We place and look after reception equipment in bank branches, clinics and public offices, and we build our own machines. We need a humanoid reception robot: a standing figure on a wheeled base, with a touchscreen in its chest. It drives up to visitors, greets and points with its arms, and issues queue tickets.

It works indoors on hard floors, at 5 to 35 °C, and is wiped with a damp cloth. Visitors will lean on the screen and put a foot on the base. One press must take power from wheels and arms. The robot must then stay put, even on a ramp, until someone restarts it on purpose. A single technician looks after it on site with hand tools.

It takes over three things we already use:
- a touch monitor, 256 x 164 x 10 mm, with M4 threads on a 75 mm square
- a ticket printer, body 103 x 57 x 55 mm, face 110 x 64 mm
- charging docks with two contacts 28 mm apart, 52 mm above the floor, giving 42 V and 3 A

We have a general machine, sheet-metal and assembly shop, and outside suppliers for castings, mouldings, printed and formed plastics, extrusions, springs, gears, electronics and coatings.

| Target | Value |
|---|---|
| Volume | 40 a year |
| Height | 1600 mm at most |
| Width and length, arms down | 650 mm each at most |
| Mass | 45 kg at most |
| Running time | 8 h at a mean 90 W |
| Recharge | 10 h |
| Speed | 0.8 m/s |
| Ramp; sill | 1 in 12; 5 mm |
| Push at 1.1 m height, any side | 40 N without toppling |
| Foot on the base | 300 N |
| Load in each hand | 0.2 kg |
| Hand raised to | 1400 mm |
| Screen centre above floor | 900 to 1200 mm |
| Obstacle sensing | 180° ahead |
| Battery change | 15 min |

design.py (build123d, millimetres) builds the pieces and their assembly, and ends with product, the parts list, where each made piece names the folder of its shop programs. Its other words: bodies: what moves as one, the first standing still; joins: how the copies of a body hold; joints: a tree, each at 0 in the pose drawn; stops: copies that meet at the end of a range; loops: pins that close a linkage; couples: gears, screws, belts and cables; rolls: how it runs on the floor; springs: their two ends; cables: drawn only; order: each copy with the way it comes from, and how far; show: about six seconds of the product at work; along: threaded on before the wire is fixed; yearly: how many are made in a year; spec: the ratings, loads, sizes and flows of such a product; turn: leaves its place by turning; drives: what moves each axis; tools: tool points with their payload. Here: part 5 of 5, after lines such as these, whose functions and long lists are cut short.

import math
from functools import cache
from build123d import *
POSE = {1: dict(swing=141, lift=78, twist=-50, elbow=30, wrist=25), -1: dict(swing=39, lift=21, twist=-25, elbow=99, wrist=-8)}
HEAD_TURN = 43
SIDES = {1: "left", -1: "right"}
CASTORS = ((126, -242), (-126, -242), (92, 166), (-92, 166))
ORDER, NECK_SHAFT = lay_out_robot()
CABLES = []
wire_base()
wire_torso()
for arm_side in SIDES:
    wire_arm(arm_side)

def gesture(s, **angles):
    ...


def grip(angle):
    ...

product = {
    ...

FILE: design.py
    "rolls": {"along": [0, -1, 0], "wheels": [[f"{side} wheel", f"Hub motor wheel-{k + 1}"] for k, side in enumerate(SIDES.values())] + [[f"castor {k} wheel", f"Castor wheel-{k}"] for k in range(1, len(CASTORS) + 1)]},
    # Rails, all from the 37 V 25.6 Ah pack (XT60, 6 mm2, 41 A with every motor stalled), which the dock contacts charge at 42 V 3 A through a diode and a fuse of 5 A:
    #   37 V, contactor, fuse of 20 A, 2.5 mm2: wheel driver (16 A), and from it one cable with phases, encoder and brake lines to each hub motor.
    #   37 V, contactor, fuse of 30 A, 2.5 mm2 up the left leg (23 A): three converters, each with its own lead to a screw terminal of the bus board.
    #     24 V 16 A, one for each arm, through a damping relay. Fuse of 5 A, Micro-Fit, 0.5 mm2: swing servo (4 A at stall). Fuse of 15 A, XT30, 1.5 mm2 and
    #       an RS-485 pair (11.4 A): lift (4 A), twist and elbow (2.3 A each), wrist (1.4 A), and the hand's converter (1.4 A) with 6 V 6 A for five finger servos (1 A each).
    #     12 V 8 A, fuse of 7.5 A, Micro-Fit, 0.75 mm2: two neck servos (2.7 A each). Each servo holds its own driver and encoder.
    #   37 V, fuse of 5 A, through the main switch, up the same leg: the 5 V 15 A converter (12.5 A). On the bus board a fuse and a lead of 0.75 mm2 each for the navigation
    #     computer with the lidar (7.5 A), the speech computer with speakers, buckle display and head (5 A), printer (5 A) and screen (2 A); 1 A for the board, sonars and fan.
    #     The camera has its own USB lead from the speech computer; the head's harness carries the microphones' clock and data, 5 V and the eyes' dimming.
    #   From the main switch also both light strips (fuse of 0.5 A) and the stop circuit.
    # Stop circuit: the start button (green cable) pulls in two relays, which hold themselves through the stop button's first contact (yellow). Behind a fuse of 1.5 A they
    #   give the pack's voltage to the brakes (orange, through the driver's brake outputs) and to the contactor's coil, and charge the drives through 6 ohm. A timer in the
    #   coil's return closes the contactor 0.35 s later; the computers enable the motors 1 s after the drives' rail has risen. The stop button, the main switch or a flat pack drops
    #   them all: the wheels' spring brakes close, and nothing runs again before the start button is pressed. The second contact tells the bus board, and drops the damping
    #   relays, which put each arm's servos across 1 ohm, so that the arms sink against their own motors. The bus board also reads whether the contactor has opened.
    # Each length of loom runs from servo to servo, sleeved, with plugs that pass the joint shafts; plugs and sockets are left off
    "cables": CABLES,
    "order": ORDER,
    "show": [
        {"move": {"roll": 250, "turn": -HEAD_TURN, **gesture(-1, swing=35, lift=22, twist=-60, elbow=60), **gesture(1, swing=70, lift=45, twist=-40, elbow=40)}, "seconds": 1.5},
        {"move": {"nod": 14, **gesture(1, swing=5, lift=16, twist=0, elbow=8, wrist=0), **gesture(-1, swing=5, lift=16, twist=0, elbow=8, wrist=0), **grip(50)}, "seconds": 1.3},
        {"move": {"nod": -8, "turn": -30 - HEAD_TURN, **gesture(-1, swing=145, lift=70, twist=-50, elbow=75, wrist=60), **gesture(1, swing=30, lift=20, twist=-70, elbow=70, wrist=70), **grip(0)}, "seconds": 1.6},
        {"move": gesture(-1, elbow=25), "seconds": 0.5},
        {"move": {"nod": 0, "turn": 0, **gesture(-1, swing=45, lift=35, twist=-40, elbow=70, wrist=0), **gesture(1, **POSE[1])}, "seconds": 1.3},
        {"move": gesture(-1, **POSE[-1]), "light": True, "seconds": 0.6},
    ],
    "spec": {"size": [None, None, 1450], "grams": 40000, "volts": 37, "watts": 90, "run_hours": 8},
}
